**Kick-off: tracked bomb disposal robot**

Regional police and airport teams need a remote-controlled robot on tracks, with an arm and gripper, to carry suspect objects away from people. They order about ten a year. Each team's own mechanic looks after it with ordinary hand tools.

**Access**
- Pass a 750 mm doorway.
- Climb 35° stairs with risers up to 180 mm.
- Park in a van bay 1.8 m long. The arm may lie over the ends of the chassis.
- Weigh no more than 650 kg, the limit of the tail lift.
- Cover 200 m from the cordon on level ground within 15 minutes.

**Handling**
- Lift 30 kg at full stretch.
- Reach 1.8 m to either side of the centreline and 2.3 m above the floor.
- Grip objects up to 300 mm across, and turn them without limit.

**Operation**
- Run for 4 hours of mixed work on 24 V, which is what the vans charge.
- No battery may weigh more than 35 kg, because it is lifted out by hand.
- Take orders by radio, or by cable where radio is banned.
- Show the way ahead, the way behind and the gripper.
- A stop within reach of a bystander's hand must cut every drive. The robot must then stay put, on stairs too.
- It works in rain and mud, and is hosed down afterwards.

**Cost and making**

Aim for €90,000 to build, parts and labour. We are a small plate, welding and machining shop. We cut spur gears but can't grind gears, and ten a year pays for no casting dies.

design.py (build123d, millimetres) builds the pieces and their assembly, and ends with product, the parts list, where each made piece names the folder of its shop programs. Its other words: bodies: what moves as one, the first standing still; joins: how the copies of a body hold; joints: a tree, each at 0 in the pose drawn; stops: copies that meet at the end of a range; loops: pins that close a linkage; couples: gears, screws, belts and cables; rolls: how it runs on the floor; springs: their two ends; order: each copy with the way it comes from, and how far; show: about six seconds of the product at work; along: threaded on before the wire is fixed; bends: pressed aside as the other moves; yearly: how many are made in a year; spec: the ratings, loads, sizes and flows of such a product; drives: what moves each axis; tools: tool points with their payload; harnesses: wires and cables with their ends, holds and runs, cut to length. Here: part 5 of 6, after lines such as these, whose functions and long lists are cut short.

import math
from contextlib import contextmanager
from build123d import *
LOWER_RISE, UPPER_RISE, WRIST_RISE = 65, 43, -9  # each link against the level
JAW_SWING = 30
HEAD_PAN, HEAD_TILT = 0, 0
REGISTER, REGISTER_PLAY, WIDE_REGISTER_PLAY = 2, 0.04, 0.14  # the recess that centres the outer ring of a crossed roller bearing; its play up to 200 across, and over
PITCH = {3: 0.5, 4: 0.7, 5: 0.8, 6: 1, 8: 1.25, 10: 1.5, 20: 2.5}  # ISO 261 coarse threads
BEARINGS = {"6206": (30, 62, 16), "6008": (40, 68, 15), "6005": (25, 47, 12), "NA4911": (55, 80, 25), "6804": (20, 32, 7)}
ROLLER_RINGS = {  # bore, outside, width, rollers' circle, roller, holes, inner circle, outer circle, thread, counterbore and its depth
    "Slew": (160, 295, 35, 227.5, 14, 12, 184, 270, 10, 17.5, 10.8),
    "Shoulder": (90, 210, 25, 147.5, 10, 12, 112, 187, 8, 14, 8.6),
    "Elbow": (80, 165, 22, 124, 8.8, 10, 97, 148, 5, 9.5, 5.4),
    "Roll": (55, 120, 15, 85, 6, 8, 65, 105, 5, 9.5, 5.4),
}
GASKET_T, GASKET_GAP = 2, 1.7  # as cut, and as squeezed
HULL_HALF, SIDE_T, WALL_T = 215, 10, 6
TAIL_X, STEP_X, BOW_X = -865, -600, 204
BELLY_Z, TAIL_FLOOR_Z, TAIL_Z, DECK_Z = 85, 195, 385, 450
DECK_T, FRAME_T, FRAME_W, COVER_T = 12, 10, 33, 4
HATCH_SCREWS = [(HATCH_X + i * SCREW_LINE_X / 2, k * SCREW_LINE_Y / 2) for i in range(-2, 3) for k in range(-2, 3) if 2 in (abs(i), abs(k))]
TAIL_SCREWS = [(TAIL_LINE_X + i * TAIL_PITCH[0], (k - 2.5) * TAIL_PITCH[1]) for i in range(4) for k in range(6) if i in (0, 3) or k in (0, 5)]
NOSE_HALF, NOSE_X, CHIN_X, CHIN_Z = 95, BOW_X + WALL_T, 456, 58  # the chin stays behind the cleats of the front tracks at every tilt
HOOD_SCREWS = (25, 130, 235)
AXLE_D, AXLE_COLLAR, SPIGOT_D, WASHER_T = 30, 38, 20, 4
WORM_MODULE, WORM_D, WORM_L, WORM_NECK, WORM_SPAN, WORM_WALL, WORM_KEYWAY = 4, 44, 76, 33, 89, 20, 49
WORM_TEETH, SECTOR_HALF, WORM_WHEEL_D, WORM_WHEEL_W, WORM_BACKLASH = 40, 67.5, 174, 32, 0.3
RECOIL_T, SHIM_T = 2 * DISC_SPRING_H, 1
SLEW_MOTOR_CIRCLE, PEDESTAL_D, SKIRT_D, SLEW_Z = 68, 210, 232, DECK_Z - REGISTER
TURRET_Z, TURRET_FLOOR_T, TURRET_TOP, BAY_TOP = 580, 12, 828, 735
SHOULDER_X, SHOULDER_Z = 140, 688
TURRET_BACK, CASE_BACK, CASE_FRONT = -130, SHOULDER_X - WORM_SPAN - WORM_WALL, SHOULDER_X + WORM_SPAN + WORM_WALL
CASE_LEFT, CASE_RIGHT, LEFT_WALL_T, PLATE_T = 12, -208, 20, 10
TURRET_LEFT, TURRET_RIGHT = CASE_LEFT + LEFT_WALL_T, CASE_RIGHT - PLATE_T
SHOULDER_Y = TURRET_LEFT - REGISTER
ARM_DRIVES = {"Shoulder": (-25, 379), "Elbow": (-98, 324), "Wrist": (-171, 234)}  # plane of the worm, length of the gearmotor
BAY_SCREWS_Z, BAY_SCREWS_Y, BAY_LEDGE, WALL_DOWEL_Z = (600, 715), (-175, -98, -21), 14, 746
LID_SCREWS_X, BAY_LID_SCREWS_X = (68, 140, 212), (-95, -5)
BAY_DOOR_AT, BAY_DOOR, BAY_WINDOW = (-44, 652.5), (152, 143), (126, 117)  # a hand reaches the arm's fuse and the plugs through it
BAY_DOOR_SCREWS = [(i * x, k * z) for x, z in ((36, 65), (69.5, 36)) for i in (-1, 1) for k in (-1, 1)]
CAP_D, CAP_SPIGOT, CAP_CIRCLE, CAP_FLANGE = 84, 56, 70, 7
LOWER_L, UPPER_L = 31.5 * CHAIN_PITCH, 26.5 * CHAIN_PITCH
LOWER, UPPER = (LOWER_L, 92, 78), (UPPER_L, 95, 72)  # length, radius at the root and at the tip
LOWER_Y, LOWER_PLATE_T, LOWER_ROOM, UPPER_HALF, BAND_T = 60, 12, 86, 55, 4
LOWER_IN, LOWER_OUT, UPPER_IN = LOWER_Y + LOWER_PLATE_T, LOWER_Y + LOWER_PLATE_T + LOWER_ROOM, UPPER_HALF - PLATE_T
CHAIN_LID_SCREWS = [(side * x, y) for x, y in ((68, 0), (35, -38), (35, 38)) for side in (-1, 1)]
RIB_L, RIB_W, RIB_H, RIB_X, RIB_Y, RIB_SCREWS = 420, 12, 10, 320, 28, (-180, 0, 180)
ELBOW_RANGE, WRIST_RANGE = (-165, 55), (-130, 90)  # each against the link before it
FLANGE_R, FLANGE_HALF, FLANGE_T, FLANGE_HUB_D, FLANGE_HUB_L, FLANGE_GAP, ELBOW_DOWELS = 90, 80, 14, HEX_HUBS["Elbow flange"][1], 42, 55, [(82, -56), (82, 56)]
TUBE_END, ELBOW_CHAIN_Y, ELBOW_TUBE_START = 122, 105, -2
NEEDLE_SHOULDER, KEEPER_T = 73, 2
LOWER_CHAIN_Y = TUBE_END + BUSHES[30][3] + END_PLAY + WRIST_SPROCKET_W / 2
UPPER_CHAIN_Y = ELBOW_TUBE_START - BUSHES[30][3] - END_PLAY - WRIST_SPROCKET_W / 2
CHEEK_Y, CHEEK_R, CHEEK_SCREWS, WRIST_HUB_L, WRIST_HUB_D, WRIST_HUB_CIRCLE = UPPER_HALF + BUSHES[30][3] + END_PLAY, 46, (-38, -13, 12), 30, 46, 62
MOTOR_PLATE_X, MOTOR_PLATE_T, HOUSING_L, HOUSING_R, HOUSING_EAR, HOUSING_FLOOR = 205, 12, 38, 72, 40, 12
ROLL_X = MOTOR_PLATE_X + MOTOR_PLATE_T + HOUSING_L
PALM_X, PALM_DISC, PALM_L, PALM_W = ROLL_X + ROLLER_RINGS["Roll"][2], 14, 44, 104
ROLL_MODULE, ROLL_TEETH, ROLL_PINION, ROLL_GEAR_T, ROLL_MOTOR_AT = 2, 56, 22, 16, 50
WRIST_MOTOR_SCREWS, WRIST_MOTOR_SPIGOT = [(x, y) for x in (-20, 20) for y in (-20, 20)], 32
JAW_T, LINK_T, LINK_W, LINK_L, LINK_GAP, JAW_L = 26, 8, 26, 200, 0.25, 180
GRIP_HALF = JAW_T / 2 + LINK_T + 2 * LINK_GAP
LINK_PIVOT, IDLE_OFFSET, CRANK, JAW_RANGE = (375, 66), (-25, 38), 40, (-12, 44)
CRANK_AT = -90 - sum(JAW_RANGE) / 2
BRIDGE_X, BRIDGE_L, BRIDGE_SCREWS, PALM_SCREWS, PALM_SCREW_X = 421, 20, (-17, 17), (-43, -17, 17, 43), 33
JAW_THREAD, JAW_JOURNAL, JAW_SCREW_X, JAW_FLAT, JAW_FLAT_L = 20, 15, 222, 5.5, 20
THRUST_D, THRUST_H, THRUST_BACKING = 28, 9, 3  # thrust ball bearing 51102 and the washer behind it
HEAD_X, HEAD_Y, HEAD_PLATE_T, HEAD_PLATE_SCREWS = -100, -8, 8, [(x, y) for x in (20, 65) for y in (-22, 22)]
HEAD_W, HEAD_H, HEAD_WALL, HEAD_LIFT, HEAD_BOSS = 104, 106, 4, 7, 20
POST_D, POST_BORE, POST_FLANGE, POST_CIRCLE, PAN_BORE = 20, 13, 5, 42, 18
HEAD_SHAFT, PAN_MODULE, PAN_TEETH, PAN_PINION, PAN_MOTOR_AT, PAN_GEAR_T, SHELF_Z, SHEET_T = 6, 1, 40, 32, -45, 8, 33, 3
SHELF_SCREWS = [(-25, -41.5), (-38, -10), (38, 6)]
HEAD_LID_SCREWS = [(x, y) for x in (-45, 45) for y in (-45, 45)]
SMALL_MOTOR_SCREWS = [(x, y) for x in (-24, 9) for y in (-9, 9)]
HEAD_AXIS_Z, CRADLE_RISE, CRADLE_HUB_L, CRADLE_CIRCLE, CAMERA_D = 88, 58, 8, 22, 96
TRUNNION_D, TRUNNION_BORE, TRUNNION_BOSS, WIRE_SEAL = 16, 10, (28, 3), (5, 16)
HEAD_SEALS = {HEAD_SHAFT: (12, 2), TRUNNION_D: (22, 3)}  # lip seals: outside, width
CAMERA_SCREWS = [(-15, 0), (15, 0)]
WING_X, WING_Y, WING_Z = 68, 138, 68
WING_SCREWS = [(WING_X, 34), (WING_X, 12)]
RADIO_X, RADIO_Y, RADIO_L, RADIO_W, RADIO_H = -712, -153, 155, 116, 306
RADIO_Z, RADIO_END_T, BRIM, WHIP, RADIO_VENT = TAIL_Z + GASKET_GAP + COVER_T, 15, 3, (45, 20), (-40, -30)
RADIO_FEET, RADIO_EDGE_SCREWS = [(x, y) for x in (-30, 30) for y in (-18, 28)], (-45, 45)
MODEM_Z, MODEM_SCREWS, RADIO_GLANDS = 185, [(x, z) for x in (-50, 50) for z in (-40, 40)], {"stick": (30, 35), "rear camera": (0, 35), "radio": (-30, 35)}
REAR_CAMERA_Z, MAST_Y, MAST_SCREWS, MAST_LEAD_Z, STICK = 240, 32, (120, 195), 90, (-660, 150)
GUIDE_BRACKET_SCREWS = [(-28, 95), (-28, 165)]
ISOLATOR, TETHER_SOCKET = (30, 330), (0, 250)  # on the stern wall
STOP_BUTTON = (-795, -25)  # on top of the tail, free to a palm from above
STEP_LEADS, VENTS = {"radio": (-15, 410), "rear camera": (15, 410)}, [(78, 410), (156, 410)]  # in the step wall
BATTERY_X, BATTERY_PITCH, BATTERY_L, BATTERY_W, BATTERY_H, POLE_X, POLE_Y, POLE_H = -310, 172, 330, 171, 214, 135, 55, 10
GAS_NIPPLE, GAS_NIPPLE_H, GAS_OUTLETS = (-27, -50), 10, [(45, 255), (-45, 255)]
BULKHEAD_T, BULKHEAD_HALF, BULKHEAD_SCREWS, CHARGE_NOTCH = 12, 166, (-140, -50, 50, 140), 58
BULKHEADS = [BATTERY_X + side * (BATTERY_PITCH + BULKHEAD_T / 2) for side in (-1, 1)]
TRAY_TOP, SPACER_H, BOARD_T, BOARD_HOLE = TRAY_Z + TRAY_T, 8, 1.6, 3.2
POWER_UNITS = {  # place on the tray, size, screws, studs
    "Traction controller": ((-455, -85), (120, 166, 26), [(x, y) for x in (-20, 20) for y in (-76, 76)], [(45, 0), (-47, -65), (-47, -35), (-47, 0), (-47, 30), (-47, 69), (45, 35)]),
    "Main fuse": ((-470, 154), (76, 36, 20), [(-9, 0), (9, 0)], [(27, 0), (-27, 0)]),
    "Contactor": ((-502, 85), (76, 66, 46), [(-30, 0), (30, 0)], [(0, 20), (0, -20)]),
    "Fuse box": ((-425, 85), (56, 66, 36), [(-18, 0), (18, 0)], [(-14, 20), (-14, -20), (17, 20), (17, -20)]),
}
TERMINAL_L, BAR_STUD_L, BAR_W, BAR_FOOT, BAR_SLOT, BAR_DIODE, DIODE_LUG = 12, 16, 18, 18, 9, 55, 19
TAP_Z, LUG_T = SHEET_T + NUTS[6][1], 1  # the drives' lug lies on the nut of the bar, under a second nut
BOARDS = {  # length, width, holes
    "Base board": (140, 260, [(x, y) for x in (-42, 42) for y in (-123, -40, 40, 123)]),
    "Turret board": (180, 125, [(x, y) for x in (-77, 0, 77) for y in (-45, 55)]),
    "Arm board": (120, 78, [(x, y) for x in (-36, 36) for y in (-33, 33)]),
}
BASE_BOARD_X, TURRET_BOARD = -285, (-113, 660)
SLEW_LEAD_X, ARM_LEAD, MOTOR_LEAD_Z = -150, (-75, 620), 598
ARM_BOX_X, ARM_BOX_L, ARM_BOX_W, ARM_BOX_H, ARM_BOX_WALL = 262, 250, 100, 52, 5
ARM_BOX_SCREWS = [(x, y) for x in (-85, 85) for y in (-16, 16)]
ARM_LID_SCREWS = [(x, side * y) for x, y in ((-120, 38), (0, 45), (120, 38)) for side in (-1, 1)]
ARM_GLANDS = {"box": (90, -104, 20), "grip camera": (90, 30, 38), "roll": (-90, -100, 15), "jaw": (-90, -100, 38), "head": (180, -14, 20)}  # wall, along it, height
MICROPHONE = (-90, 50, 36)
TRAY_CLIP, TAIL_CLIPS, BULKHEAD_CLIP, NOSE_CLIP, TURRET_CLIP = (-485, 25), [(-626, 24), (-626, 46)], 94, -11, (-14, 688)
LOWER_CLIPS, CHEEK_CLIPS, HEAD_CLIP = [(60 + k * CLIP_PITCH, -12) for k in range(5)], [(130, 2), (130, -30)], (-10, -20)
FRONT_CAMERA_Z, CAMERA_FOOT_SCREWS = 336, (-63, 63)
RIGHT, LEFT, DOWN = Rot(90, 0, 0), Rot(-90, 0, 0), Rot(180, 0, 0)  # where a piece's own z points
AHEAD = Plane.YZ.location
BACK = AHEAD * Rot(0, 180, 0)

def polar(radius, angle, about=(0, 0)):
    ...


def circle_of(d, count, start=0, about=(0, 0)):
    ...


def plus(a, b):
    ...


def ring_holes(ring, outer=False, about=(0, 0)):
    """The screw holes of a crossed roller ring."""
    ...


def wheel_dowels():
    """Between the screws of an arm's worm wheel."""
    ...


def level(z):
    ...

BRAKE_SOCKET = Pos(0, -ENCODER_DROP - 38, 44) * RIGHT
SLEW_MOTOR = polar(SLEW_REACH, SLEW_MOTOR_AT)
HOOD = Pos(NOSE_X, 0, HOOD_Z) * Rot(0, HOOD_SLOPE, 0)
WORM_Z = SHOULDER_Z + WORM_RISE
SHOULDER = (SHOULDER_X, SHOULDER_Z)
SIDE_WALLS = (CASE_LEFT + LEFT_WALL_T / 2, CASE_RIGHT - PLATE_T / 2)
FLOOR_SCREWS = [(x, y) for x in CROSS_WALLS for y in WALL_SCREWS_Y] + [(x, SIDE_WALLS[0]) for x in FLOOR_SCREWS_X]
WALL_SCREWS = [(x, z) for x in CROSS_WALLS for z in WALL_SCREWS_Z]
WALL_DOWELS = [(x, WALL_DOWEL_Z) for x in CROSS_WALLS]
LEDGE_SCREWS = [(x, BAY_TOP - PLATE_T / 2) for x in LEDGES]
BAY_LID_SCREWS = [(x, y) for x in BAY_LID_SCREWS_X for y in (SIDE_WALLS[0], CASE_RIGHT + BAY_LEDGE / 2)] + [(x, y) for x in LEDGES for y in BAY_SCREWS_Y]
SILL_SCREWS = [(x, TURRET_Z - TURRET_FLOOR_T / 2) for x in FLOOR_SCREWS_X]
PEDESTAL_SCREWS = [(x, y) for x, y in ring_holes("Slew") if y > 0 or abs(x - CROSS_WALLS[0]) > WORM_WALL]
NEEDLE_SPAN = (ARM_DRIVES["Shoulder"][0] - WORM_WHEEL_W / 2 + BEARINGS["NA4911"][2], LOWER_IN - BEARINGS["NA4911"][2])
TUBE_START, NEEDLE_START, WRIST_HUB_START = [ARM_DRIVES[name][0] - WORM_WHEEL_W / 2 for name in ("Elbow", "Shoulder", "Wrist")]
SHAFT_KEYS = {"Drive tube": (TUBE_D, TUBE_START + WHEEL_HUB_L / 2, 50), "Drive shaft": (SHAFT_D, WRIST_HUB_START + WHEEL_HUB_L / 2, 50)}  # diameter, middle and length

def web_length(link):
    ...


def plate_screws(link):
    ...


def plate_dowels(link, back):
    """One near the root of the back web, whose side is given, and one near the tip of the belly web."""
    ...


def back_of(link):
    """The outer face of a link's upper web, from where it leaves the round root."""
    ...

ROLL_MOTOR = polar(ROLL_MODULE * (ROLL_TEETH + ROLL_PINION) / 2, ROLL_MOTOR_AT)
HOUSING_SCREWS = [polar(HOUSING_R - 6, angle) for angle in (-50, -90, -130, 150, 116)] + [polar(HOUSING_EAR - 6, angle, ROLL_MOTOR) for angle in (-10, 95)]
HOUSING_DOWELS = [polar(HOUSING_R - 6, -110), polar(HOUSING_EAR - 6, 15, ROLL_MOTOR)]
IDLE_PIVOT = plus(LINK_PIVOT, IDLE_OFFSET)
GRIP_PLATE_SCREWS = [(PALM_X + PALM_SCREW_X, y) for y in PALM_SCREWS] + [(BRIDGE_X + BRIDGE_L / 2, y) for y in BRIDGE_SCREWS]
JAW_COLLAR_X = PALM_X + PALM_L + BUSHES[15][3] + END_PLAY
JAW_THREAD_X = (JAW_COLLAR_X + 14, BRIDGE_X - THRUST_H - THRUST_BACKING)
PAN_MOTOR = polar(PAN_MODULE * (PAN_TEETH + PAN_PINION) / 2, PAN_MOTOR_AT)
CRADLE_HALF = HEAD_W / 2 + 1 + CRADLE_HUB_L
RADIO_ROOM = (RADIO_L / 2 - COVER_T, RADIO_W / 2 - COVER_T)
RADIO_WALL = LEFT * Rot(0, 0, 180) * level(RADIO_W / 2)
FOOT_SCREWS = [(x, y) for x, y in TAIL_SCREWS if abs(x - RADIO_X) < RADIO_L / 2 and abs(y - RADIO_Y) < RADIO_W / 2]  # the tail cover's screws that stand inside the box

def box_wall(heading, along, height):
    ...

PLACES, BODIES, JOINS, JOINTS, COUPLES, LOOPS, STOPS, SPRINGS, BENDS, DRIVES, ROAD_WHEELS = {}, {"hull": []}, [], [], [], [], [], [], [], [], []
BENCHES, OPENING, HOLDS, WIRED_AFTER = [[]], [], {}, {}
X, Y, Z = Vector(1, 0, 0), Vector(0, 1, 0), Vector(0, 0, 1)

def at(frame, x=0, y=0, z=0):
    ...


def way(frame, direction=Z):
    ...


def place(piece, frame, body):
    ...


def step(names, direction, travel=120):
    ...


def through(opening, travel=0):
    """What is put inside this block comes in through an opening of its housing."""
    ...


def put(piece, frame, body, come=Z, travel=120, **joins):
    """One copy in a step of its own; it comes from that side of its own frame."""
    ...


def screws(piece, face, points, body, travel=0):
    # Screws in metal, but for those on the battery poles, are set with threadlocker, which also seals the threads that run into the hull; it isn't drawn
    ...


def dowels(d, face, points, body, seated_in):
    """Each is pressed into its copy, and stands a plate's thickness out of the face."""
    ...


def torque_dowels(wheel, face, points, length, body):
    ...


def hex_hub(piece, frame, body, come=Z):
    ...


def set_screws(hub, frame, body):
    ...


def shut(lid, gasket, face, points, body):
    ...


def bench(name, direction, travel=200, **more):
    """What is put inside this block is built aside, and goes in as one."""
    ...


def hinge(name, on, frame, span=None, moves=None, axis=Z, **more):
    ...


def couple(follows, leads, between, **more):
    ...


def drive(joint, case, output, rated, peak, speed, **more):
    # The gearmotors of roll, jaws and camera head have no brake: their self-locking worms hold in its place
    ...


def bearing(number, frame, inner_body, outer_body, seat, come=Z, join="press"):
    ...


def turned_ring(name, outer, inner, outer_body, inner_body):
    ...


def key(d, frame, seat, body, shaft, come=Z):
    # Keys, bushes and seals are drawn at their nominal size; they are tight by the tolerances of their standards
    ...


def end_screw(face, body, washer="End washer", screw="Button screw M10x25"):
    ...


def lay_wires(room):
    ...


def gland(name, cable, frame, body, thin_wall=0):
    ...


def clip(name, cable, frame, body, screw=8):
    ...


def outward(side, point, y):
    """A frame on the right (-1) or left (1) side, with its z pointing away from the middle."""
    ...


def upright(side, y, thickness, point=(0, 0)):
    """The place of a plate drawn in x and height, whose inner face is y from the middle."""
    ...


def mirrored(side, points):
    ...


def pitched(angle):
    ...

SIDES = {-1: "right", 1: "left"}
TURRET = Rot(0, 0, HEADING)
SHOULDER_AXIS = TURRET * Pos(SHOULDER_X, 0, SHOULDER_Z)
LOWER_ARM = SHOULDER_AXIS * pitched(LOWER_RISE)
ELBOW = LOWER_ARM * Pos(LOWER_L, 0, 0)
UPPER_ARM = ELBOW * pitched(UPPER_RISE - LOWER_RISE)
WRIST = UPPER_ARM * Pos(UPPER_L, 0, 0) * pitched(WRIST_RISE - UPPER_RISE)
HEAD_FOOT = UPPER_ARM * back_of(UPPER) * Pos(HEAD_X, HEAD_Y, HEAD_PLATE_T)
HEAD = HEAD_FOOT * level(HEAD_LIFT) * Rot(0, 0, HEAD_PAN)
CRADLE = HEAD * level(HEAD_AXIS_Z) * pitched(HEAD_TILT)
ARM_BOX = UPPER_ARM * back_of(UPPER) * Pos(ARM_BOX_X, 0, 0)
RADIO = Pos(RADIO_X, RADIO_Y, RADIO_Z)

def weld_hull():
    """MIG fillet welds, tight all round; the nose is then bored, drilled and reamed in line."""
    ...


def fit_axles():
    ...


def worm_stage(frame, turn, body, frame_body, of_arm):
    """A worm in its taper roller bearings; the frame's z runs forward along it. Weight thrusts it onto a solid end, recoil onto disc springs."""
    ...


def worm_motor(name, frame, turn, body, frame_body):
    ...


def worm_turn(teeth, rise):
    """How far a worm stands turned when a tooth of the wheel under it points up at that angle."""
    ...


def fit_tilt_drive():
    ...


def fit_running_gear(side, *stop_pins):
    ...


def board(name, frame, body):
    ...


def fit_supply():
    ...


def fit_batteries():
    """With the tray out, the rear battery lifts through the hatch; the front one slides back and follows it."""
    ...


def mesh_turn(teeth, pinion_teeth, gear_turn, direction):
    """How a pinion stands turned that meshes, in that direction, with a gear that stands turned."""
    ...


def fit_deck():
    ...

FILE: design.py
def fit_turret():
    body, (_, _, width, *_, sunk) = "turret", ROLLER_RINGS["Shoulder"]
    foot = TURRET * level(SLEW_Z + ROLLER_RINGS["Slew"][2])
    with bench("pedestal", Z):
        put("Slew seal", foot, body, -Z, 30, press=put("Pedestal", foot, body))
    with bench("gear case", Z):
        put("Turret floor", TURRET * level(TURRET_Z - TURRET_FLOOR_T), body)
        put("Turret left wall", TURRET * Pos(0, TURRET_LEFT, 0) * RIGHT, body, Y)
        walls = [put("Turret motor wall", TURRET * Pos(CASE_BACK, 0, 0) * AHEAD, body, -X), put("Turret front wall", TURRET * Pos(CASE_FRONT - WORM_WALL, 0, 0) * AHEAD, body, -X)]
        dowels(10, TURRET * Pos(0, CASE_LEFT, 0) * LEFT, mirrored(1, WALL_DOWELS), body, walls)
        screws("Countersunk screw M8x25", TURRET * level(TURRET_Z - TURRET_FLOOR_T) * DOWN, mirrored(1, FLOOR_SCREWS), body)
        screws("Cap screw M8x25", TURRET * Pos(0, SHOULDER_Y - 9, 0) * LEFT, mirrored(1, WALL_SCREWS), body)
    screws("Cap screw M10x110", TURRET * level(TURRET_Z), PEDESTAL_SCREWS, body)
    fixed, moving = SHOULDER_AXIS * LEFT, LOWER_ARM * LEFT
    turned_ring("Shoulder", fixed * level(SHOULDER_Y), moving * level(SHOULDER_Y), body, "lower arm")
    screws("Cap screw M8x30", fixed * level(SHOULDER_Y + width - sunk), ring_holes("Shoulder", True), body)
    spacer = put("Shoulder spacer", moving * level(SHOULDER_Y) * DOWN, "lower arm", travel=280)
    plane = ARM_DRIVES["Shoulder"][0]
    bearing("NA4911", moving * level(NEEDLE_START), "elbow drive", "lower arm", spacer, -Z)
    with bench("shoulder wheel", way(moving, -Z), 300):
        wheels = {"Shoulder": put("Worm wheel", moving * level(plane), "lower arm")}
        torque_dowels(wheels["Shoulder"], moving * level(plane + WORM_WHEEL_W / 2), wheel_dowels(), 95, "lower arm")  # they reach through spacer, bearing and root ring into the link
    face = moving * level(plane - WORM_WHEEL_W / 2) * DOWN
    put("Bearing keeper", face, "lower arm", travel=240)
    screws("Cap screw M8x85", face * level(KEEPER_T), ring_holes("Shoulder"), "lower arm")
    put("Needle spacer", moving * level(NEEDLE_SPAN[0]), "elbow drive")
    fit_lower_arm()
    for name, shaft, drive_body, rise in (("Elbow", "Drive tube", "elbow drive", UPPER_RISE), ("Wrist", "Drive shaft", "wrist drive", WRIST_RISE)):
        axis, plane = SHOULDER_AXIS * pitched(rise) * LEFT, ARM_DRIVES[name][0]
        with bench(drive_body, way(axis, -Z), 420):
            core = put(shaft, axis, drive_body)
            key(SHAFT_KEYS[shaft][0], axis, SHAFT_KEYS[shaft][1:], drive_body, core)
            put(name + " wheel hub", axis * level(plane + WORM_WHEEL_W / 2), drive_body, -Z, press=core)
            wheels[name] = put("Worm wheel", axis * level(plane), drive_body, -Z)
            torque_dowels(wheels[name], axis * level(plane + WORM_WHEEL_W / 2), wheel_dowels(), 28, drive_body)
            screws("Cap screw M8x45", axis * level(plane - WORM_WHEEL_W / 2) * DOWN, ring_holes("Shoulder"), drive_body)
            if name == "Elbow":
                for end in (axis * level(plane - WORM_WHEEL_W / 2) * DOWN, axis * level(TUBE_END)):
                    put("Bush 30", end, drive_body, press=core)
    wall = TURRET * Pos(0, CASE_RIGHT, 0) * RIGHT
    dowels(10, wall, WALL_DOWELS, body, walls)
    put("Turret right wall", wall, body)
    screws("Button screw M8x25", wall * level(PLATE_T), WALL_SCREWS, body)
    screws("Button screw M6x20", wall * level(PLATE_T), SILL_SCREWS, body)
    bearing_cap(wall * Pos(*SHOULDER, PLATE_T), body, "wrist drive")
    hinge("shoulder", body, SHOULDER_AXIS * Pos(0, TURRET_LEFT + width / 2, 0), (-42 - LOWER_RISE, 158 - LOWER_RISE), "lower arm", -Y)
    board("Turret board", TURRET * Pos(CASE_BACK, *TURRET_BOARD) * BACK, body)
    clip("turret", 12, TURRET * outward(-1, TURRET_CLIP, -CASE_LEFT) * Rot(0, 0, -90), body)
    gland("arm", 8, TURRET * outward(1, ARM_LEAD, TURRET_LEFT), body)
    put("Bay frame", TURRET * level(BAY_TOP - PLATE_T), body)
    screws("Cap screw M5x30", TURRET * Pos(0, TURRET_LEFT, 0) * LEFT, mirrored(1, LEDGE_SCREWS), body)
    screws("Button screw M5x20", wall * level(PLATE_T), LEDGE_SCREWS, body)
    back = TURRET * Pos(TURRET_BACK - COVER_T, 0, 0)
    with bench("bay back", way(back, -X)):
        put("Bay back", back * AHEAD, body)
        for name, (y, _) in ARM_DRIVES.items():
            gland(name.lower(), 8, back * BACK * Pos(-y, MOTOR_LEAD_Z), body, COVER_T)
    screws("Button screw M5x12", back * BACK, [(-y, z) for y in SIDE_WALLS for z in BAY_SCREWS_Z], body)
    lay_wires("bay")
    shut("Bay door", "Door gasket", wall * Pos(*BAY_DOOR_AT, PLATE_T), BAY_DOOR_SCREWS, body)
    put("Bay gasket", TURRET * level(BAY_TOP), body)
    put("Bay lid", TURRET * level(BAY_TOP + GASKET_GAP), body)
    screws("Button screw M5x12", TURRET * level(BAY_TOP + GASKET_GAP + SHEET_T), BAY_LID_SCREWS, body)
    for name, joint, follows, rise, rated, speed, more in (("Shoulder", "shoulder", "shoulder", LOWER_RISE, 1040, 6, {}),
                                                           ("Elbow", "elbow", "elbow drive", UPPER_RISE, 600, 9, {"with": "shoulder"}),
                                                           ("Wrist", "wrist", "wrist drive", WRIST_RISE, 295, 14, {"with": "elbow"})):
        frame, turn, worm_body = TURRET * Pos(SHOULDER_X, ARM_DRIVES[name][0], WORM_Z) * AHEAD, worm_turn(WORM_TEETH, rise), joint + " worm"
        couple(worm_body, follows, [worm_stage(frame, turn, worm_body, body, True), wheels[name]], ratio=WORM_TEETH)
        drive(joint, *worm_motor(name, frame, turn, worm_body, body), rated, 1.6 * rated, speed, **more)
    put("Turret lid", TURRET * level(TURRET_TOP), body)
    screws("Button screw M5x12", TURRET * level(TURRET_TOP + SHEET_T), [(x, y) for x in LID_SCREWS_X for y in SIDE_WALLS], body)


def bearing_cap(face, body, shaft_body):
    with bench(f"bearing cap {len(PLACES.get('Bearing cap', [])) + 1}", way(face), 40):
        bearing("6005", face * level(-PLATE_T), shaft_body, body, put("Bearing cap", face, body), -Z)
    screws("Button screw M5x16", face * level(CAP_FLANGE), circle_of(CAP_CIRCLE, 4, 45), body)


def weld_link(name, link, frame, body, plate, y0, y1, webs):
    """TIG welds the webs and the rolled ends to one side plate; the seats, the cover's face and its dowel holes are machined afterwards."""
    middle = frame * Pos(0, (y0 + y1) / 2, 0)
    belly = middle * DOWN * back_of(link) * Pos(web_length(link), 0, 0) * Rot(0, 0, 180)
    strips = [put(piece, where, body, weld=plate) for piece, where in zip(webs, (middle * back_of(link), belly))]
    put(name + " root band", frame * Pos(0, y0, 0) * pitched(180) * LEFT, body, X, weld=[plate, *strips])
    put(name + " tip band", frame * Pos(link[0], y0, 0) * LEFT, body, X, weld=[plate, *strips])


def fit_lower_arm():
    body, axis, back = "lower arm", LOWER_ARM * LEFT, LOWER_ARM * Pos(0, (LOWER_IN + LOWER_OUT) / 2, 0) * back_of(LOWER)
    ring = put("Root ring", axis * level(SHOULDER_Y + ROLLER_RINGS["Shoulder"][2]), body)
    bearing("NA4911", axis * level(LOWER_IN - BEARINGS["NA4911"][2]), "elbow drive", body, ring)
    with bench("lower arm", way(axis)):
        plate = put("Lower inner plate", axis * level(LOWER_IN) * DOWN, body)
        weld_link("Lower", LOWER, LOWER_ARM, body, plate, LOWER_IN, LOWER_OUT, ("Lower back web", "Lower belly web"))
    put("Bearing keeper", axis * level(LOWER_IN), body)
    screws("Cap screw M8x30", axis * level(LOWER_IN + KEEPER_T), ring_holes("Shoulder"), body)
    for k, point in enumerate(LOWER_CLIPS):
        clip(f"link {k}", 8, back * Pos(*point), body)
    for side in SIDES:
        put("Cable rib", back * Pos(RIB_X, side * RIB_Y), body)
        screws("Button screw M5x20", back * Pos(RIB_X, side * RIB_Y, RIB_H), [(x, 0) for x in RIB_SCREWS], body)


def fit_upper_arm():
    body, (_, _, width, *_) = "upper arm", ROLLER_RINGS["Elbow"]
    lower, upper = ELBOW * LEFT, UPPER_ARM * LEFT
    put("Elbow spacer", lower * level(UPPER_IN), "lower arm", -Z)
    with bench("upper arm", way(upper, -Z)):
        plate = put("Upper left plate", upper * level(UPPER_IN), body)
        weld_link("Upper", UPPER, UPPER_ARM, body, plate, -UPPER_IN, UPPER_IN, ("Upper back web", "Upper belly web"))
        put("Bush 30", upper * Pos(UPPER_L, 0, UPPER_HALF), body, press=plate)
        turned_ring("Elbow", upper * level(UPPER_IN) * DOWN, lower * level(UPPER_IN) * DOWN, body, "lower arm")
    screws("Cap screw M5x45", lower * level(LOWER_IN), ring_holes("Elbow"), "lower arm")
    with bench("elbow tube", way(upper, -Z), 220):
        tube = put("Elbow tube", upper, body)
        flange = hex_hub("Elbow flange", upper * level(ELBOW_TUBE_START), body, -Z)
        dowels(12, upper * level(UPPER_IN), ELBOW_DOWELS, body, [flange, flange])
        for end in (upper * level(ELBOW_TUBE_START) * DOWN, upper * level(TUBE_END)):
            put("Bush 30", end, body, press=tube)
    screws("Cap screw M5x45", upper * level(UPPER_IN - width - FLANGE_T) * DOWN, ring_holes("Elbow", True), body)
    hinge("elbow", "lower arm", ELBOW * Pos(0, UPPER_IN - width / 2, 0), [end - UPPER_RISE + LOWER_RISE for end in ELBOW_RANGE], body, -Y)
    hinge("elbow drive", "turret", SHOULDER_AXIS, axis=-Y)
    half_pitch = Rot(0, 0, 180)  # the spans end in half a pitch, so a tooth of the far sprocket stands where the near one has a seat
    with through(way(upper, 120 * Z), 36):
        pair = [hex_hub("Elbow sprocket", SHOULDER_AXIS * pitched(UPPER_RISE) * LEFT * level(ELBOW_CHAIN_Y), "elbow drive"), hex_hub("Elbow sprocket", upper * level(ELBOW_CHAIN_Y) * half_pitch, body)]
    couple("elbow drive", "elbow", pair, belt=put("Elbow chain", LOWER_ARM * LEFT * level(ELBOW_CHAIN_Y), "lower arm", {"in_place": "opened"}))
    idler, axle = ELBOW * pitched(WRIST_RISE - LOWER_RISE) * LEFT, WRIST * LEFT
    put("Idler shaft", idler, "wrist idler", -Z, 260)
    lower_pair = [hex_hub("Wrist sprocket", SHOULDER_AXIS * pitched(WRIST_RISE) * LEFT * level(LOWER_CHAIN_Y), "wrist drive"), hex_hub("Wrist sprocket", idler * level(LOWER_CHAIN_Y) * half_pitch, "wrist idler")]
    put("Wrist axle", axle, "wrist", -Z, 200)
    turned_over = level(UPPER_CHAIN_Y) * Rot(0, 180, 0)
    upper_pair = [hex_hub("Wrist sprocket", idler * turned_over, "wrist idler"), hex_hub("Axle sprocket", axle * turned_over * half_pitch, "wrist")]
    hinge("wrist", body, WRIST, [end - WRIST_RISE + UPPER_RISE for end in WRIST_RANGE], axis=-Y)
    hinge("wrist idler", body, ELBOW, axis=-Y)
    hinge("wrist drive", "turret", SHOULDER_AXIS, axis=-Y)
    couple("wrist idler", "wrist", upper_pair, belt=put("Upper wrist chain", upper * level(UPPER_CHAIN_Y), body, {"in_place": "opened"}))
    couple("wrist drive", "wrist idler", lower_pair, belt=put("Lower wrist chain", LOWER_ARM * LEFT * level(LOWER_CHAIN_Y), "lower arm", {"in_place": "opened"}))
    cover = LOWER_ARM * LEFT * level(LOWER_OUT)
    dowels(6, cover, plate_dowels(LOWER, -1), "lower arm", ["Lower back web-1", "Lower belly web-1"])
    put("Lower outer plate", cover, "lower arm")
    screws("Button screw M5x20", cover * level(PLATE_T), plate_screws(LOWER), "lower arm")
    put("Cap shim", cover * level(PLATE_T), "lower arm", travel=20)
    bearing_cap(cover * level(PLATE_T + SHIM_T), "lower arm", "wrist drive")
    bearing_cap(cover * Pos(LOWER_L, 0, PLATE_T), "lower arm", "wrist idler")
    cover = UPPER_ARM * RIGHT * level(UPPER_IN)
    dowels(6, cover, plate_dowels(UPPER, 1), body, ["Upper back web-1", "Upper belly web-1"])
    plate = put("Upper right plate", cover, body)
    screws("Countersunk screw M5x20", cover * level(PLATE_T), plate_screws(UPPER), body)
    put("Bush 30", cover * Pos(UPPER_L, 0, PLATE_T), body, press=plate)
    bearing_cap(cover * level(PLATE_T), body, "wrist idler")
    # With all bearings in place, the chains are tensioned and greased through the bellies.
    for link, middle, on in ((LOWER, LOWER_ARM * Pos(0, (LOWER_IN + LOWER_OUT) / 2, 0), "lower arm"), (UPPER, UPPER_ARM, body)):
        shut("Chain lid", "Chain gasket", middle * DOWN * back_of(link) * Pos(web_length(link) / 2, 0), CHAIN_LID_SCREWS, on)


def fit_wrist():
    body = "wrist"
    for side in SIDES:
        face = WRIST * outward(side, (0, 0), CHEEK_Y)
        with bench(SIDES[side] + " cheek", way(face), 60):
            put("Wrist cheek", WRIST * upright(side, CHEEK_Y, PLATE_T), body)
            put("Wrist hub", face, body)
            screws("Button screw M6x16", face * level(PLATE_T + 8), circle_of(WRIST_HUB_CIRCLE, 6, 30), body)
            if side > 0:
                put("Camera wing", WRIST * Pos(WING_X, 0, 0) * AHEAD, body, X)
                screws("Countersunk screw M5x20", WRIST * RIGHT * level(-CHEEK_Y), WING_SCREWS, body)
        end_screw(face * level(WRIST_HUB_L), body)
        set_screws("Wrist hub", face, body)
    for name, point in zip(("jaw", "roll"), CHEEK_CLIPS):
        clip(name, 6, WRIST * outward(-1, point, CHEEK_Y + PLATE_T), body)
    put("Drive camera", WRIST * Pos(WING_X, WING_Y, WING_Z), body)
    screws("Cap screw M5x25", WRIST * Pos(WING_X, WING_Y, WING_Z + 16), [(0, y) for y in CAMERA_FOOT_SCREWS], body)
    plate, roll = WRIST * Pos(MOTOR_PLATE_X, 0, 0) * AHEAD, WRIST * Pos(ROLL_X, 0, 0) * AHEAD
    small = plate * Pos(*ROLL_MOTOR) * Rot(0, 0, mesh_turn(ROLL_TEETH, ROLL_PINION, 0, ROLL_MOTOR_AT))
    units = {}
    with bench("wrist motors", way(plate)):
        put("Motor plate", plate, body)
        for name, centre, shaft, shaft_body in (("Roll", ROLL_MOTOR, small, "roll pinion"), ("Jaw", (0, 0), plate, "jaw screw")):
            face = plate * Pos(*centre)
            units[name] = [place(name + " gearbox", face, body), place(name + " shaft", shaft, shaft_body), place(name + " motor", face * Pos(0, 28, -32) * LEFT, body)]
            step(units[name], way(plate, -Z))
            screws("Cap screw M5x14", face * level(MOTOR_PLATE_T - 6), WRIST_MOTOR_SCREWS, body)
        driver = put("Roll pinion", small * level(MOTOR_PLATE_T + 4), "roll pinion")
        end = small * level(MOTOR_PLATE_T + ROLL_GEAR_T + 6)
        put("Pinion washer", end, "roll pinion")
        screws("Button screw M6x16", end * level(WASHER_T), [(0, 0)], "roll pinion")
    screws("Cap screw M6x20", plate * level(MOTOR_PLATE_T - 7), [(side * (CHEEK_Y + PLATE_T / 2), z) for side in SIDES for z in CHEEK_SCREWS], body)
    _, _, width, *_, sunk = ROLLER_RINGS["Roll"]
    with bench("roll housing", way(roll)):
        housing = put("Roll housing", roll * Rot(0, 180, 0), body)
        dowels(6, roll * DOWN * level(HOUSING_L), mirrored(1, HOUSING_DOWELS), body, [housing, housing])
        turned_ring("Roll", roll, roll, body, "gripper")
        screws("Cap screw M5x20", roll * level(width - sunk), ring_holes("Roll", True), body)
        put("Roll spacer", roll * DOWN, "gripper")
        gear = put("Roll gear", roll * level(6 - HOUSING_L), "gripper", -Z)
        screws("Cap screw M5x35", roll * level(10 - HOUSING_L) * DOWN, ring_holes("Roll"), "gripper")
    screws("Cap screw M5x50", roll * level(REGISTER), HOUSING_SCREWS, body)
    hinge("gripper roll", body, roll * level(width / 2), moves="gripper")
    hinge("roll pinion", body, small)
    couple("roll pinion", "gripper roll", [driver, gear], ratio=-ROLL_TEETH / ROLL_PINION)
    drive("gripper roll", *units["Roll"][:2], 48, 52, 45)
    drive("jaws", *units["Jaw"][:2], 10, 17, 240, **{"with": "gripper roll"})


def fit_gripper():
    body, axis = "gripper", WRIST * AHEAD
    palm = put("Palm", axis * level(PALM_X), body)
    screws("Cap screw M5x20", axis * level(PALM_X + PALM_DISC), ring_holes("Roll"), body)
    put("Bush 15", axis * level(PALM_X + PALM_L), body, press=palm)
    screw = put("Jaw screw", axis, "jaw screw")
    reach = [polar(CRANK, CRANK_AT + swing)[0] for swing in (JAW_SWING, *JAW_RANGE)]
    head = WRIST * Pos(LINK_PIVOT[0] + reach[0], 0, 0)
    nut = put("Crosshead", head, "crosshead", X)
    put("Backing washer", axis * level(JAW_THREAD_X[1]), "jaw screw", travel=50)
    thrust = axis * level(BRIDGE_X - THRUST_H)
    step([place("Thrust shaft race", thrust, "jaw screw"), place("Thrust housing race", thrust, body)], way(axis), 50)
    with bench("bridge", way(axis), 60):
        bridge = put("Bridge", axis * level(BRIDGE_X), body)
        put("Bush 15", axis * level(BRIDGE_X + BRIDGE_L), body, press=bridge)
    lead = PITCH[JAW_THREAD] / 360
    hinge("jaws", body, axis * level(JAW_COLLAR_X), [round((x - reach[0]) / lead) for x in reach[1:]], "jaw screw", -Z)
    JOINTS.append({"name": "crosshead", "type": "slide", "on": body, "moves": "crosshead", "at": at(head), "axis": way(axis), "range": [x - reach[0] for x in reach[1:]]})
    couple("crosshead", "jaws", [nut, screw], ratio=lead)
    for side, hand in ((1, WRIST), (-1, WRIST * DOWN)):
        jaw, layer = SIDES[side] + " jaw", JAW_T / 2 + LINK_GAP + LINK_T / 2
        knuckle = hand * Pos(*polar(LINK_L, JAW_SWING, LINK_PIVOT))
        links = [("Drive link", SIDES[side] + " drive link", LINK_PIVOT, [(LINK_L, 0), polar(CRANK, CRANK_AT)]), ("Idle link", SIDES[side] + " idle link", IDLE_PIVOT, [(LINK_L, 0)])]
        pins = {}
        for piece, link, pivot, ends in links:
            frame = hand * Pos(*pivot) * Rot(0, 0, JAW_SWING)
            with bench(link, way(frame, -Z), 80):
                under = put(piece, frame * level(-layer), link)
                pins[link] = [put("Dowel 12x60", frame * level(-30), link, press=under)] + [put("Dowel 12x40", frame * Pos(*end, -20), link, press=under) for end in ends]
            hinge(link, body, frame)
        finger = put("Jaw", knuckle, jaw)
        put("Jaw pad", knuckle, jaw, -Y, 20, glue=finger)
        for piece, link, pivot, _ in links:
            put(piece, hand * Pos(*pivot, layer) * Rot(0, 0, JAW_SWING), link, press=pins[link])
        hinge(jaw, links[0][1], knuckle)
        LOOPS.append({"between": [jaw, links[1][1]], "at": at(knuckle, *IDLE_OFFSET), "axis": way(hand)})
        LOOPS.append({"between": ["crosshead", links[0][1]], "type": "slot", "along": way(hand, Y), "at": at(hand, *polar(CRANK, CRANK_AT + JAW_SWING, LINK_PIVOT)), "axis": way(hand)})
    for hand in (WRIST, WRIST * DOWN):
        put("Gripper plate", hand * level(GRIP_HALF + PLATE_T) * DOWN, body, -Z, 30)
        screws("Button screw M6x20", hand * level(GRIP_HALF + PLATE_T), GRIP_PLATE_SCREWS, body)


def fit_head():
    body, back = "head", UPPER_ARM * back_of(UPPER)
    put("Head plate", back, "upper arm")
    screws("Button screw M6x16", back * level(HEAD_PLATE_T), HEAD_PLATE_SCREWS, "upper arm")
    clip("head", 6, back * Pos(*HEAD_CLIP, HEAD_PLATE_T) * Rot(0, 0, 180), "upper arm")
    post = put("Head post", HEAD_FOOT, "upper arm")
    screws("Countersunk screw M4x12", HEAD_FOOT * level(POST_FLANGE), circle_of(POST_CIRCLE, 4, 45), "upper arm")
    wall = HEAD * Pos(0, HEAD_W / 2 - HEAD_WALL, HEAD_AXIS_Z) * LEFT * Rot(0, 0, -90)
    with bench("head housing", way(HEAD)):
        housing = put("Head housing", HEAD, body)
        for z, come in ((0, -Z), (HEAD_BOSS - BEARINGS["6804"][2], Z)):
            JOINS.append([bearing("6804", HEAD * level(z), "upper arm", body, housing, come, "glue"), post, "press"])
        hub = CRADLE * LEFT * level(HEAD_W / 2 + 1)
        tilt = [place("Head motor", wall, body), place("Head shaft", hub * level(-1 - HEAD_WALL), "camera")]
        BENCHES[-1].append({"put": tilt, "path": [way(HEAD, -16 * Y), way(HEAD, 110 * Z)]})
        screws("Countersunk screw M3x8", wall * level(HEAD_WALL), SMALL_MOTOR_SCREWS, body)
        for side, (d, (_, width)) in zip((LEFT, RIGHT), HEAD_SEALS.items()):
            put(f"Lip seal {d}", HEAD * level(HEAD_AXIS_Z) * side * level(HEAD_W / 2 - width), body, travel=20, glue=housing)
    gear = put("Pan gear", HEAD_FOOT * level(HEAD_LIFT + HEAD_BOSS + 1 + PAN_GEAR_T) * DOWN, "upper arm", -Z, press=post)
    face = HEAD * Pos(*PAN_MOTOR, SHELF_Z + SHEET_T) * DOWN
    shaft = face * Rot(0, 0, -mesh_turn(PAN_TEETH, PAN_PINION, -HEAD_PAN, PAN_MOTOR_AT))
    with bench("pan motor", way(HEAD)):
        put("Motor shelf", HEAD * level(SHELF_Z), body)
        pan = [place("Head motor", face, body), place("Head shaft", shaft, "pan pinion")]
        step(pan, way(HEAD))
        screws("Countersunk screw M3x8", face * level(SHEET_T), SMALL_MOTOR_SCREWS, body)
        small = put("Pan pinion", shaft * level(SHELF_Z + SHEET_T - HEAD_BOSS - 1) * DOWN, "pan pinion", -Z, press=pan[1])
    screws("Tapping screw", HEAD * level(SHELF_Z + SHEET_T), SHELF_SCREWS, body)
    put("Cradle hub", hub, "camera", travel=20)
    screws("Set screw M4x12", hub * Pos(14.5, 0, CRADLE_HUB_L / 2) * AHEAD, [(0, 0)], "camera")
    trunnion = put("Cradle trunnion", CRADLE * RIGHT * level(HEAD_W / 2 + 1), "camera", travel=20)
    put("Wire seal", CRADLE * RIGHT * level(CRADLE_HALF - WIRE_SEAL[1]), "camera", travel=20, press=trunnion)
    hinge("camera pan", "upper arm", HEAD * level(HEAD_BOSS / 2), (-180 - HEAD_PAN, 180 - HEAD_PAN), body)
    hinge("pan pinion", body, face * DOWN)
    hinge("camera tilt", body, CRADLE, (-90 - HEAD_TILT, 90 - HEAD_TILT), "camera", -Y)
    couple("pan pinion", "camera pan", [small, gear], ratio=PAN_TEETH / PAN_PINION)
    drive("camera pan", *pan, 1.8, 2.7, 29)
    drive("camera tilt", *tilt, 1.5, 2.2, 36)


def fit_arm_box():
    body = "upper arm"
    put("Arm box", ARM_BOX, body)
    screws("Button screw M5x12", ARM_BOX * level(ARM_BOX_WALL), ARM_BOX_SCREWS, body)
    put("Arm board", ARM_BOX * level(ARM_BOX_WALL + SPACER_H), body)
    screws("Tapping screw", ARM_BOX * level(ARM_BOX_WALL + SPACER_H + BOARD_T), BOARDS["Arm board"][2], body)
    for name, hole in ARM_GLANDS.items():
        gland(name, 8 if name == "box" else 6, ARM_BOX * box_wall(*hole), body, ARM_BOX_WALL)
    put("Microphone", ARM_BOX * box_wall(*MICROPHONE), body, travel=20)
    put("Gland nut", ARM_BOX * box_wall(*MICROPHONE) * level(-ARM_BOX_WALL) * DOWN, body, travel=8)
    lay_wires("box")


def close_arm():
    put("Arm box lid", ARM_BOX * level(ARM_BOX_H), "upper arm")
    screws("Tapping screw", ARM_BOX * level(ARM_BOX_H + 2), ARM_LID_SCREWS, "upper arm")
    put("Head lid", HEAD * level(HEAD_H), "head")
    screws("Tapping screw", HEAD * level(HEAD_H + 2), HEAD_LID_SCREWS, "head")
    with bench("main camera", way(CRADLE)):
        put("Cradle", CRADLE, "camera")
        put("Main camera", CRADLE * level(CRADLE_RISE + SHEET_T), "camera")
        screws("Button screw M5x10", CRADLE * level(CRADLE_RISE) * DOWN, CAMERA_SCREWS, "camera")
    for side in (LEFT, RIGHT):
        screws("Button screw M4x10", CRADLE * side * level(CRADLE_HALF + SHEET_T), circle_of(CRADLE_CIRCLE, 2, 90), "camera")

def fit_radio_box():
    body, (x, y) = "hull", RADIO_ROOM
    put("Tail gasket", level(TAIL_Z), body)
    with bench("radio box", Z):
        put("Tail cover", level(TAIL_Z + GASKET_GAP), body)
        put("Stop button", Pos(*STOP_BUTTON, RADIO_Z), body)
        put("Stop button nut", Pos(*STOP_BUTTON, RADIO_Z - COVER_T) * DOWN, body)
        put("Radio foot", RADIO, body)
        put("Stick aerial", Pos(*STICK, RADIO_Z), body)
        screws("Button screw M6x16", level(RADIO_Z - COVER_T) * DOWN, mirrored(1, [STICK, *[plus((RADIO_X, RADIO_Y), foot) for foot in RADIO_FEET]]), body)
        put("Radio shell", RADIO, body)
        put("Radio roof", RADIO * level(RADIO_H) * Rot(0, 180, 0), body, -Z)
        edge_screws = [(along, z) for along in RADIO_EDGE_SCREWS for z in (8, RADIO_H - 8)]
        screws("Button screw M5x12", RADIO * RADIO_WALL, edge_screws, body)
        for name, point in RADIO_GLANDS.items():
            gland(name, 6, RADIO * RADIO_WALL * Pos(*point), body, COVER_T)
        put("Roof breather", RADIO * Pos(*RADIO_VENT, RADIO_H + BRIM), body)
        put("Whip aerial", RADIO * Pos(*WHIP, RADIO_H + BRIM), body)
        put("Video aerial", RADIO * Pos(RADIO_L / 2, MAST_Y, 0), body, X)
        screws("Button screw M5x12", RADIO * BACK * level(-x), [(-MAST_Y, z) for z in MAST_SCREWS], body)
        put("Rear camera", RADIO * Pos(-RADIO_L / 2, 0, REAR_CAMERA_Z) * BACK, body)
        put("Tether cleat", RADIO * Pos(-RADIO_L / 2, -GUIDE_BRACKET_SCREWS[0][0] - PLATE_T / 2, 0) * Rot(0, 0, 180) * RIGHT, body, X)
        screws("Button screw M5x12", RADIO * AHEAD * level(-x), [(0, REAR_CAMERA_Z + z) for z in (-14, 14)] + [(-across, z) for across, z in GUIDE_BRACKET_SCREWS], body)
        put("Radio modem", RADIO * Pos(0, y, MODEM_Z) * RIGHT, body)
        screws("Cap screw M4x8", RADIO * Pos(0, y - 4, MODEM_Z) * RIGHT, MODEM_SCREWS, body)
    screws("Button screw M6x14", level(RADIO_Z), [screw for screw in TAIL_SCREWS if screw not in FOOT_SCREWS], body)
    screws("Cap screw M6x30", level(RADIO_Z + RADIO_END_T), FOOT_SCREWS, body)
    for point in VENTS:
        put("Vent plug", Pos(STEP_X, *point) * BACK, body, travel=20)
    for name, point in STEP_LEADS.items():
        gland(name + " step", 6, Pos(STEP_X, *point) * BACK, body)
    lay_wires("radio")
    door = RADIO * RIGHT * level(RADIO_W / 2)
    put("Radio door", door, body)
    screws("Button screw M5x12", door * level(SHEET_T), edge_screws, body)


def close_hull():
    # Deck, hood, nose face, shims, lids, link covers, cameras and motor flanges lie on liquid sealant, and gears, chains and open bearings run in grease; neither is drawn
    put("Hatch gasket", level(DECK_Z), "hull", travel=30)
    put("Hatch", level(DECK_Z + GASKET_GAP), "hull", {"path": [[0, 0, 10], [0, 450, 0]]})
    screws("Button screw M6x14", level(DECK_Z + GASKET_GAP + COVER_T), HATCH_SCREWS, "hull")
    put("Hood", HOOD, "hull", travel=30)
    screws("Button screw M5x12", HOOD * level(COVER_T), [(x, side * (NOSE_HALF - SIDE_T / 2)) for x in HOOD_SCREWS for side in SIDES], "hull")


weld_hull()
fit_axles()
fit_tilt_drive()
fit_running_gear(-1, "Stop pin-1", "Stop pin-2")
fit_running_gear(1, "Stop pin-3", "Stop pin-4")
fit_supply()
fit_batteries()
fit_deck()
fit_radio_box()
fit_turret()
fit_upper_arm()
fit_wrist()
fit_gripper()
fit_head()
fit_arm_box()
close_arm()
close_hull()


# ---------------------------------------------------------------- Wiring

LINK = ["CAN_H", "CAN_L", "ARM_VIDEO", "VIDEO_RETURN", "ARM_AUDIO", "AUDIO_RETURN"]  # three twisted pairs
PINS = {  # the nets of each connector, from pin 1 on
    **{axis: [axis + "_A", axis + "_FEED", axis + "_BRAKE", "+5V", axis + "_CLOCK", axis + "_DATA", "GND", axis + "_B"] for axis in ("SLEW", "TILT", "SHOULDER", "ELBOW", "WRIST")},
    **{axis: [axis + "_A", axis + "_B", axis + "_CLOCK", axis + "_DATA", "+5V", "GND"] for axis in ("ROLL", "JAW", "PAN", "NOD")},
    **{view + " CAMERA": ["+12V", "GND", view + "_VIDEO", view + "_LAMP"] for view in ("FRONT", "REAR", "GRIP", "HEAD")},
    "SUPPLY": ["+24V", "+24V", "GND", "GND", "STANDBY"],
    "TURRET": ["+24V", "+24V", "GND", "GND", *LINK],
    "ARM": ["ARM_24V", "ARM_24V", "GND", "GND", *LINK],
    "ARM IN": ["+24V", "+24V", "GND", "GND", *LINK],
    "COIL": ["COIL_HIGH", "COIL_LOW"],
    "STOP": ["STANDBY", "COIL_HIGH"],
    "TRACTION": ["CAN_H", "CAN_L", "GND", "COIL_HIGH", "COIL_LOW"],
    "TETHER": ["GND", "LINE_A", "LINE_B", "VIDEO", "AUDIO"],
    "RADIO": ["+12V", "GND", "CAN_H", "CAN_L", "VIDEO", "AUDIO"],
    "MICROPHONE": ["ARM_AUDIO", "GND", "+5V"],
}
PINS["HEAD CAMERA"] += ["ZOOM_A", "ZOOM_B"]
PINS["HEAD"] = PINS["PAN"][:4] + PINS["NOD"] + PINS["HEAD CAMERA"]
PINS["FEEDBACK"] = ["BRAKE_PLUS", "BRAKE_MINUS", "+5V", "GND", "COUNT_A", "COUNT_B"]
TRACTION_AMPS, DRIVES_AMPS, STANDBY_AMPS, ARM_AMPS, BRAKING_AMPS = 39, 18, 2, 8.2, 29
PAIRS = {0.08: 3.5, 0.25: 4.7}  # screened pairs of robot cable: mm2, and across the jacket
COLOURS = ["white", "brown", "green", "yellow", "grey", "pink", "blue", "red", "black", "violet"]  # DIN 47100


def placed(copy):
    piece, _, number = copy.rpartition("-")
    return PLACES[piece][int(number) - 1]


def end(copy, by, point, out, **words):
    """A plug or terminal on a bought unit, in the unit's own frame."""
    frame = placed(copy)
    ways = {key: way(frame, value) for key, value in words.items() if isinstance(value, Vector)}
    return {"on": copy, "by": by, "at": at(frame, *point), "out": way(frame, out.normalized()), **words, **ways}


def stud(name, index, out, lift=0, **words):
    _, size, _, terminals = POWER_UNITS[name]
    return end(name + "-1", "ring M6", (*terminals[index], size[2] + lift), out, row=Z, **words)


def sockets(name, plugs):
    return {plug + " plug": {"board": name + "-1", "ref": f"J{number}", "fitted_in_place": True, "keyed": "printed sleeve"} for number, plug in enumerate(plugs.split(", "), 1)}


POLE_TOP, MODEM = BATTERY_H + POLE_H, "Radio modem-1"
MAIN_LEAD = 50  # mm2; on the M6 studs it ends in tubular lugs 50-6
ENDS = {
    **sockets("Base board", "supply, slew, turret, tilt, front camera, coil, stop, tether, radio, traction, rear camera"),
    **sockets("Turret board", "bay, arm, shoulder, elbow, wrist"),
    **sockets("Arm board", "box, head, grip camera, roll, jaw, microphone"),
    "plus pole": end("Battery-2", "ring M8", (POLE_X, POLE_Y, POLE_TOP), X + 3 * Y, row=Z),
    "minus pole": end("Battery-1", "ring M8", (-POLE_X, POLE_Y, POLE_TOP), 2 * X - Y, row=Z),
    "fuse in": stud("Main fuse", 0, 7 * X - Y, mm2=MAIN_LEAD), "fuse out": stud("Main fuse", 1, -3 * X - Y, mm2=MAIN_LEAD),
    "isolator in": end("Isolator-1", "ring M6", (-16, 0, -40), Y - Z, row=-Z, mm2=MAIN_LEAD), "isolator out": end("Isolator-1", "ring M6", (16, 0, -40), Y - Z, row=-Z, mm2=MAIN_LEAD),
    "contactor in": stud("Contactor", 0, -4 * X - Y, mm2=MAIN_LEAD),
    "standby tap": stud("Contactor", 0, X), "drives tap": stud("Contactor", 1, X, TAP_Z),
    "diode lug": end("Return diode-1", "solder", (3, 0, DIODE_LUG), X), "diode tap": stud("Fuse box", 0, -X - 3 * Y),
    "standby fuse in": stud("Fuse box", 0, -X), "drives fuse in": stud("Fuse box", 1, -X),
    "standby fuse out": stud("Fuse box", 2, X), "drives fuse out": stud("Fuse box", 3, 3 * X + Y),
    "controller minus": stud("Traction controller", 0, X + Y, mm2=MAIN_LEAD), "return": stud("Traction controller", 6, X + 3 * Y),
    "controller bus": end("Traction controller-1", "JST XH 5", (45, -45, 21), Z, row=Y),
    "coil": end("Contactor-1", "lead", (28, -33, 15), -Y, row=X, pitch=3),
    "stop button": end("Stop button-1", "screw", (0, 0, -47), -Z, row=X, pitch=8),
    "tether socket": end("Tether socket-1", "solder", (0, 0, -30), -Z, row=X, pitch=3),
    "charge plus": end("Tether socket-1", "solder", (0, 8, -30), -Z), "charge minus": end("Tether socket-1", "solder", (0, -8, -30), -Z),
    "charge tap": end("Isolator-1", "ring M6", (-16, 0, -40), -Y, row=-Z), "charge return": end("Battery-1", "ring M8", (-POLE_X, POLE_Y, POLE_TOP), X - 3 * Y, row=Z),
    "tilt motor": end("Tilt motor-1", "M17 8", (-200, 0, -139), -Z, exit=X),
    "slew motor": end("Slew brake-1", "mould", (0, 39, SLEW_MOTOR[0] - 202 - SLEW_LEAD_X), Y),
    "roll motor": end("Roll motor-1", "mould", (-17, 0, 73), -X), "jaw motor": end("Jaw motor-1", "mould", (-17, 0, 73), -X),
    "nod motor": end("Head motor-1", "JST PH 6", (-64.5, -10, -12.5), -Y, row=Z, keyed="printed sleeve"),
    "pan motor": end("Head motor-2", "JST PH 6", (-64.5, 0, -22.5), -Z, row=Y, keyed="printed sleeve"),
    "front camera": end("Drive camera-1", "M8 4", (-18, 0, 8), -X), "grip camera": end("Drive camera-2", "M8 4", (-18, 0, 8), -X),
    "main camera": end("Main camera-1", "M8 6", (-15, -CAMERA_D / 2, CAMERA_D / 2 + 4), -Y, exit=-Z, fitted_in_place=True, after="@main camera"),
    "rear camera": end("Rear camera-1", "M8 4", (0, 0, 0), -Z, fitted_in_place=True),
    "microphone": end("Microphone-1", "lead", (0, 0, -6), -Z, row=X, pitch=2),
    "modem": end(MODEM, "JST XH 6", (25, -35, 38), Z, row=X, fitted_in_place=True),
    "modem whip": end(MODEM, "SMA", (-25, 50, 30), Y), "modem video": end(MODEM, "SMA", (20, -50, 22), -Y), "modem stick": end(MODEM, "SMA", (-25, -35, 38), Z, fitted_in_place=True),
    "whip aerial": end("Whip aerial-1", "SMA", (0, 0, -RADIO_END_T - BRIM), -Z, exit=-X), "video aerial": end("Video aerial-1", "SMA", (0, 0, MAST_LEAD_Z), -X),
    "stick aerial": end("Stick aerial-1", "mould", (0, -17, 25), -Y),
    **{name.lower() + " motor": end(name + " motor brake-1", "M17 8", BRAKE_SOCKET.position, -Y, after=name + " motor-1") for name in ARM_DRIVES},
}
HARNESSES = []


def harness(name, after, runs, wires=(), cables=()):
    stops = [stop for run in runs for stop in (run["via"] if isinstance(run, dict) else run) if isinstance(stop, str)]
    HARNESSES.append({"name": name, "after": after, "runs": runs, "wires": list(wires), "cables": list(cables),
                      "ends": {stop: ENDS[stop] for stop in stops if stop in ENDS}, "holds": {stop: HOLDS[stop] for stop in stops if stop in HOLDS}})


def covered(cover, *via):
    return {"via": list(via), "cover": cover}


def cores(kind, d, first, last, pins, amps=0.1, power=(1, 2), size=""):
    """A cable that joins like pins; the power pins carry the amps."""
    rows = [[net, str(pin), str(pin), f"{COLOURS[pin - 1]} {size if pin in power else '0.25 mm2' * bool(size)}".strip(), amps if pin in power else 0.1] for pin, net in enumerate(pins, 1)]
    return {"kind": kind, "d": d, "from": first, "to": last, "cores": rows}


def heavy_wire(name, net, size, amps, *run):
    harness(name, HULL_OPEN, [list(run)], [[net, run[0] + ".1", run[-1] + ".1", size, amps]])


def motor_cable(axis, after, amps, *via):
    harness(axis.capitalize() + " motor cable", after, [[axis + " plug", *via, axis + " motor"]],
            cables=[cores("2x1.5+6x0.25 screened cable", 8, axis + " plug", axis + " motor", PINS[axis.upper()], amps, (1, 8), "1.5 mm2")])


def camera_cable(view, after, first, *via):
    harness(view.capitalize() + " cable", after, [[first, *via, view]], cables=[cores("4x0.25 screened robot cable", 6, first, view, PINS[view.upper()], 0.5)])


def aerial_cable(name, after, d, *via):
    harness(name.capitalize() + " aerial cable", after, [["modem " + name, *via, name + " aerial"]], cables=[{"kind": "coax", "d": d, "from": "modem " + name, "to": name + " aerial", "amps": 0.2}])


def wire_supply():
    red, black, amps = f"{MAIN_LEAD} mm2 flex red", f"{MAIN_LEAD} mm2 flex black", 2 * TRACTION_AMPS + DRIVES_AMPS + STANDBY_AMPS
    heavy_wire("Battery plus", "BATTERY", red, amps, "plus pole", 168, [-360, 148, 345], "fuse in")
    heavy_wire("Battery minus", "GND", black, amps, "minus pole", 240, [-374, 65, 323], [-377, 10, 348], [-379, -35, 372], "controller minus")
    HOLDS["isolator fork"] = {"at": [-730, ISOLATOR[0], 362], "along": list(X)}
    harness("Isolator pair", HULL_OPEN,
            [["fuse out", 160, "isolator clip"], ["contactor in", 134, "isolator clip"], covered("ties", "isolator clip", 112, "isolator fork"),
             ["isolator fork", 95, "isolator in"], ["isolator fork", 95, "isolator out"]],
            [["FUSED", "fuse out.1", "isolator in.1", red, amps], ["ISOLATED", "isolator out.1", "contactor in.1", red, amps]])
    heavy_wire("Braking return", "ISOLATED", "6 mm2 flex red", BRAKING_AMPS, "diode lug", 95, "diode tap")
    heavy_wire("Standby feed", "ISOLATED", "6 mm2 flex red", BRAKING_AMPS, "standby tap", 44, "standby fuse in")
    heavy_wire("Drives feed", "SWITCHED", "6 mm2 flex red", DRIVES_AMPS, "drives tap", 48, "drives fuse in")
    heavy_wire("Charging plus", "FUSED", "2.5 mm2 flex red", 12, "charge plus", 88, "charge tap")
    heavy_wire("Charging minus", "GND", "2.5 mm2 flex black", 12, "charge minus", 540, [-640, 35, 305], [BULKHEADS[0], CHARGE_NOTCH, 325], [-410, 85, 320], "charge return")
    harness("Board supply", HULL_OPEN,
            [["drives fuse out", 90, [-362, 84, 410], "supply plug"], ["standby fuse out", 90, [-362, 104, 410], "supply plug"], ["return", 190, [-370, 20, 422], "supply plug"]],
            [[net, source + ".1", f"supply plug.{pin}", size, amps] for net, source, pins, size, amps in (
                ("+24V", "drives fuse out", (1, 2), "2.5 mm2 flex red", 9), ("GND", "return", (3, 4), "2.5 mm2 flex black", 10), ("STANDBY", "standby fuse out", (5,), "1.5 mm2 flex orange", 2)) for pin in pins])
    harness("Coil leads", HULL_OPEN, [covered("twisted", "coil plug", 150, [-420, 40, 368], "coil")], loose("coil plug", "coil", PINS["COIL"], "AWG24", 0.25))


def loose(first, last, pins, size, amps, start=0):
    return [[net, f"{first}.{start + pin}", f"{last}.{pin}", f"{size} {COLOURS[(start + pin - 1) % len(COLOURS)]}", amps] for pin, net in enumerate(pins, 1)]


def pair(size, first, last, pins, start, offset=0, amps=0.1):
    """A screened twisted pair on two pins."""
    return {"kind": f"2x{size} screened robot cable", "d": PAIRS[size], "from": first, "to": last,
            "cores": [[pins[pin - 1], str(offset + pin), str(pin), COLOURS[pin - 1], amps] for pin in (start, start + 1)]}


def vent_batteries():
    """What the batteries give off while charging goes overboard, and never into the hull."""
    for number, (side, length) in enumerate(((-1, 415), (1, 687)), 1):
        nipple, outlet = f"gas nipple {number}", f"gas outlet {number}"
        ENDS.update({nipple: end(f"Battery-{number}", "fitting", (GAS_NIPPLE[0], GAS_NIPPLE[1] + 6 * side, BATTERY_H + GAS_NIPPLE_H), side * Y),
                     outlet: end(f"Gas outlet-{number}", "fitting", (0, 0, -14), -Z)})
        harness(f"Gas hose {number}", "Battery link-1", [[nipple, length, [BULKHEADS[0], *ENDS[nipple]["at"][1:]], outlet]], cables=[{"kind": "PU hose 6x4", "d": 6, "from": nipple, "to": outlet}])
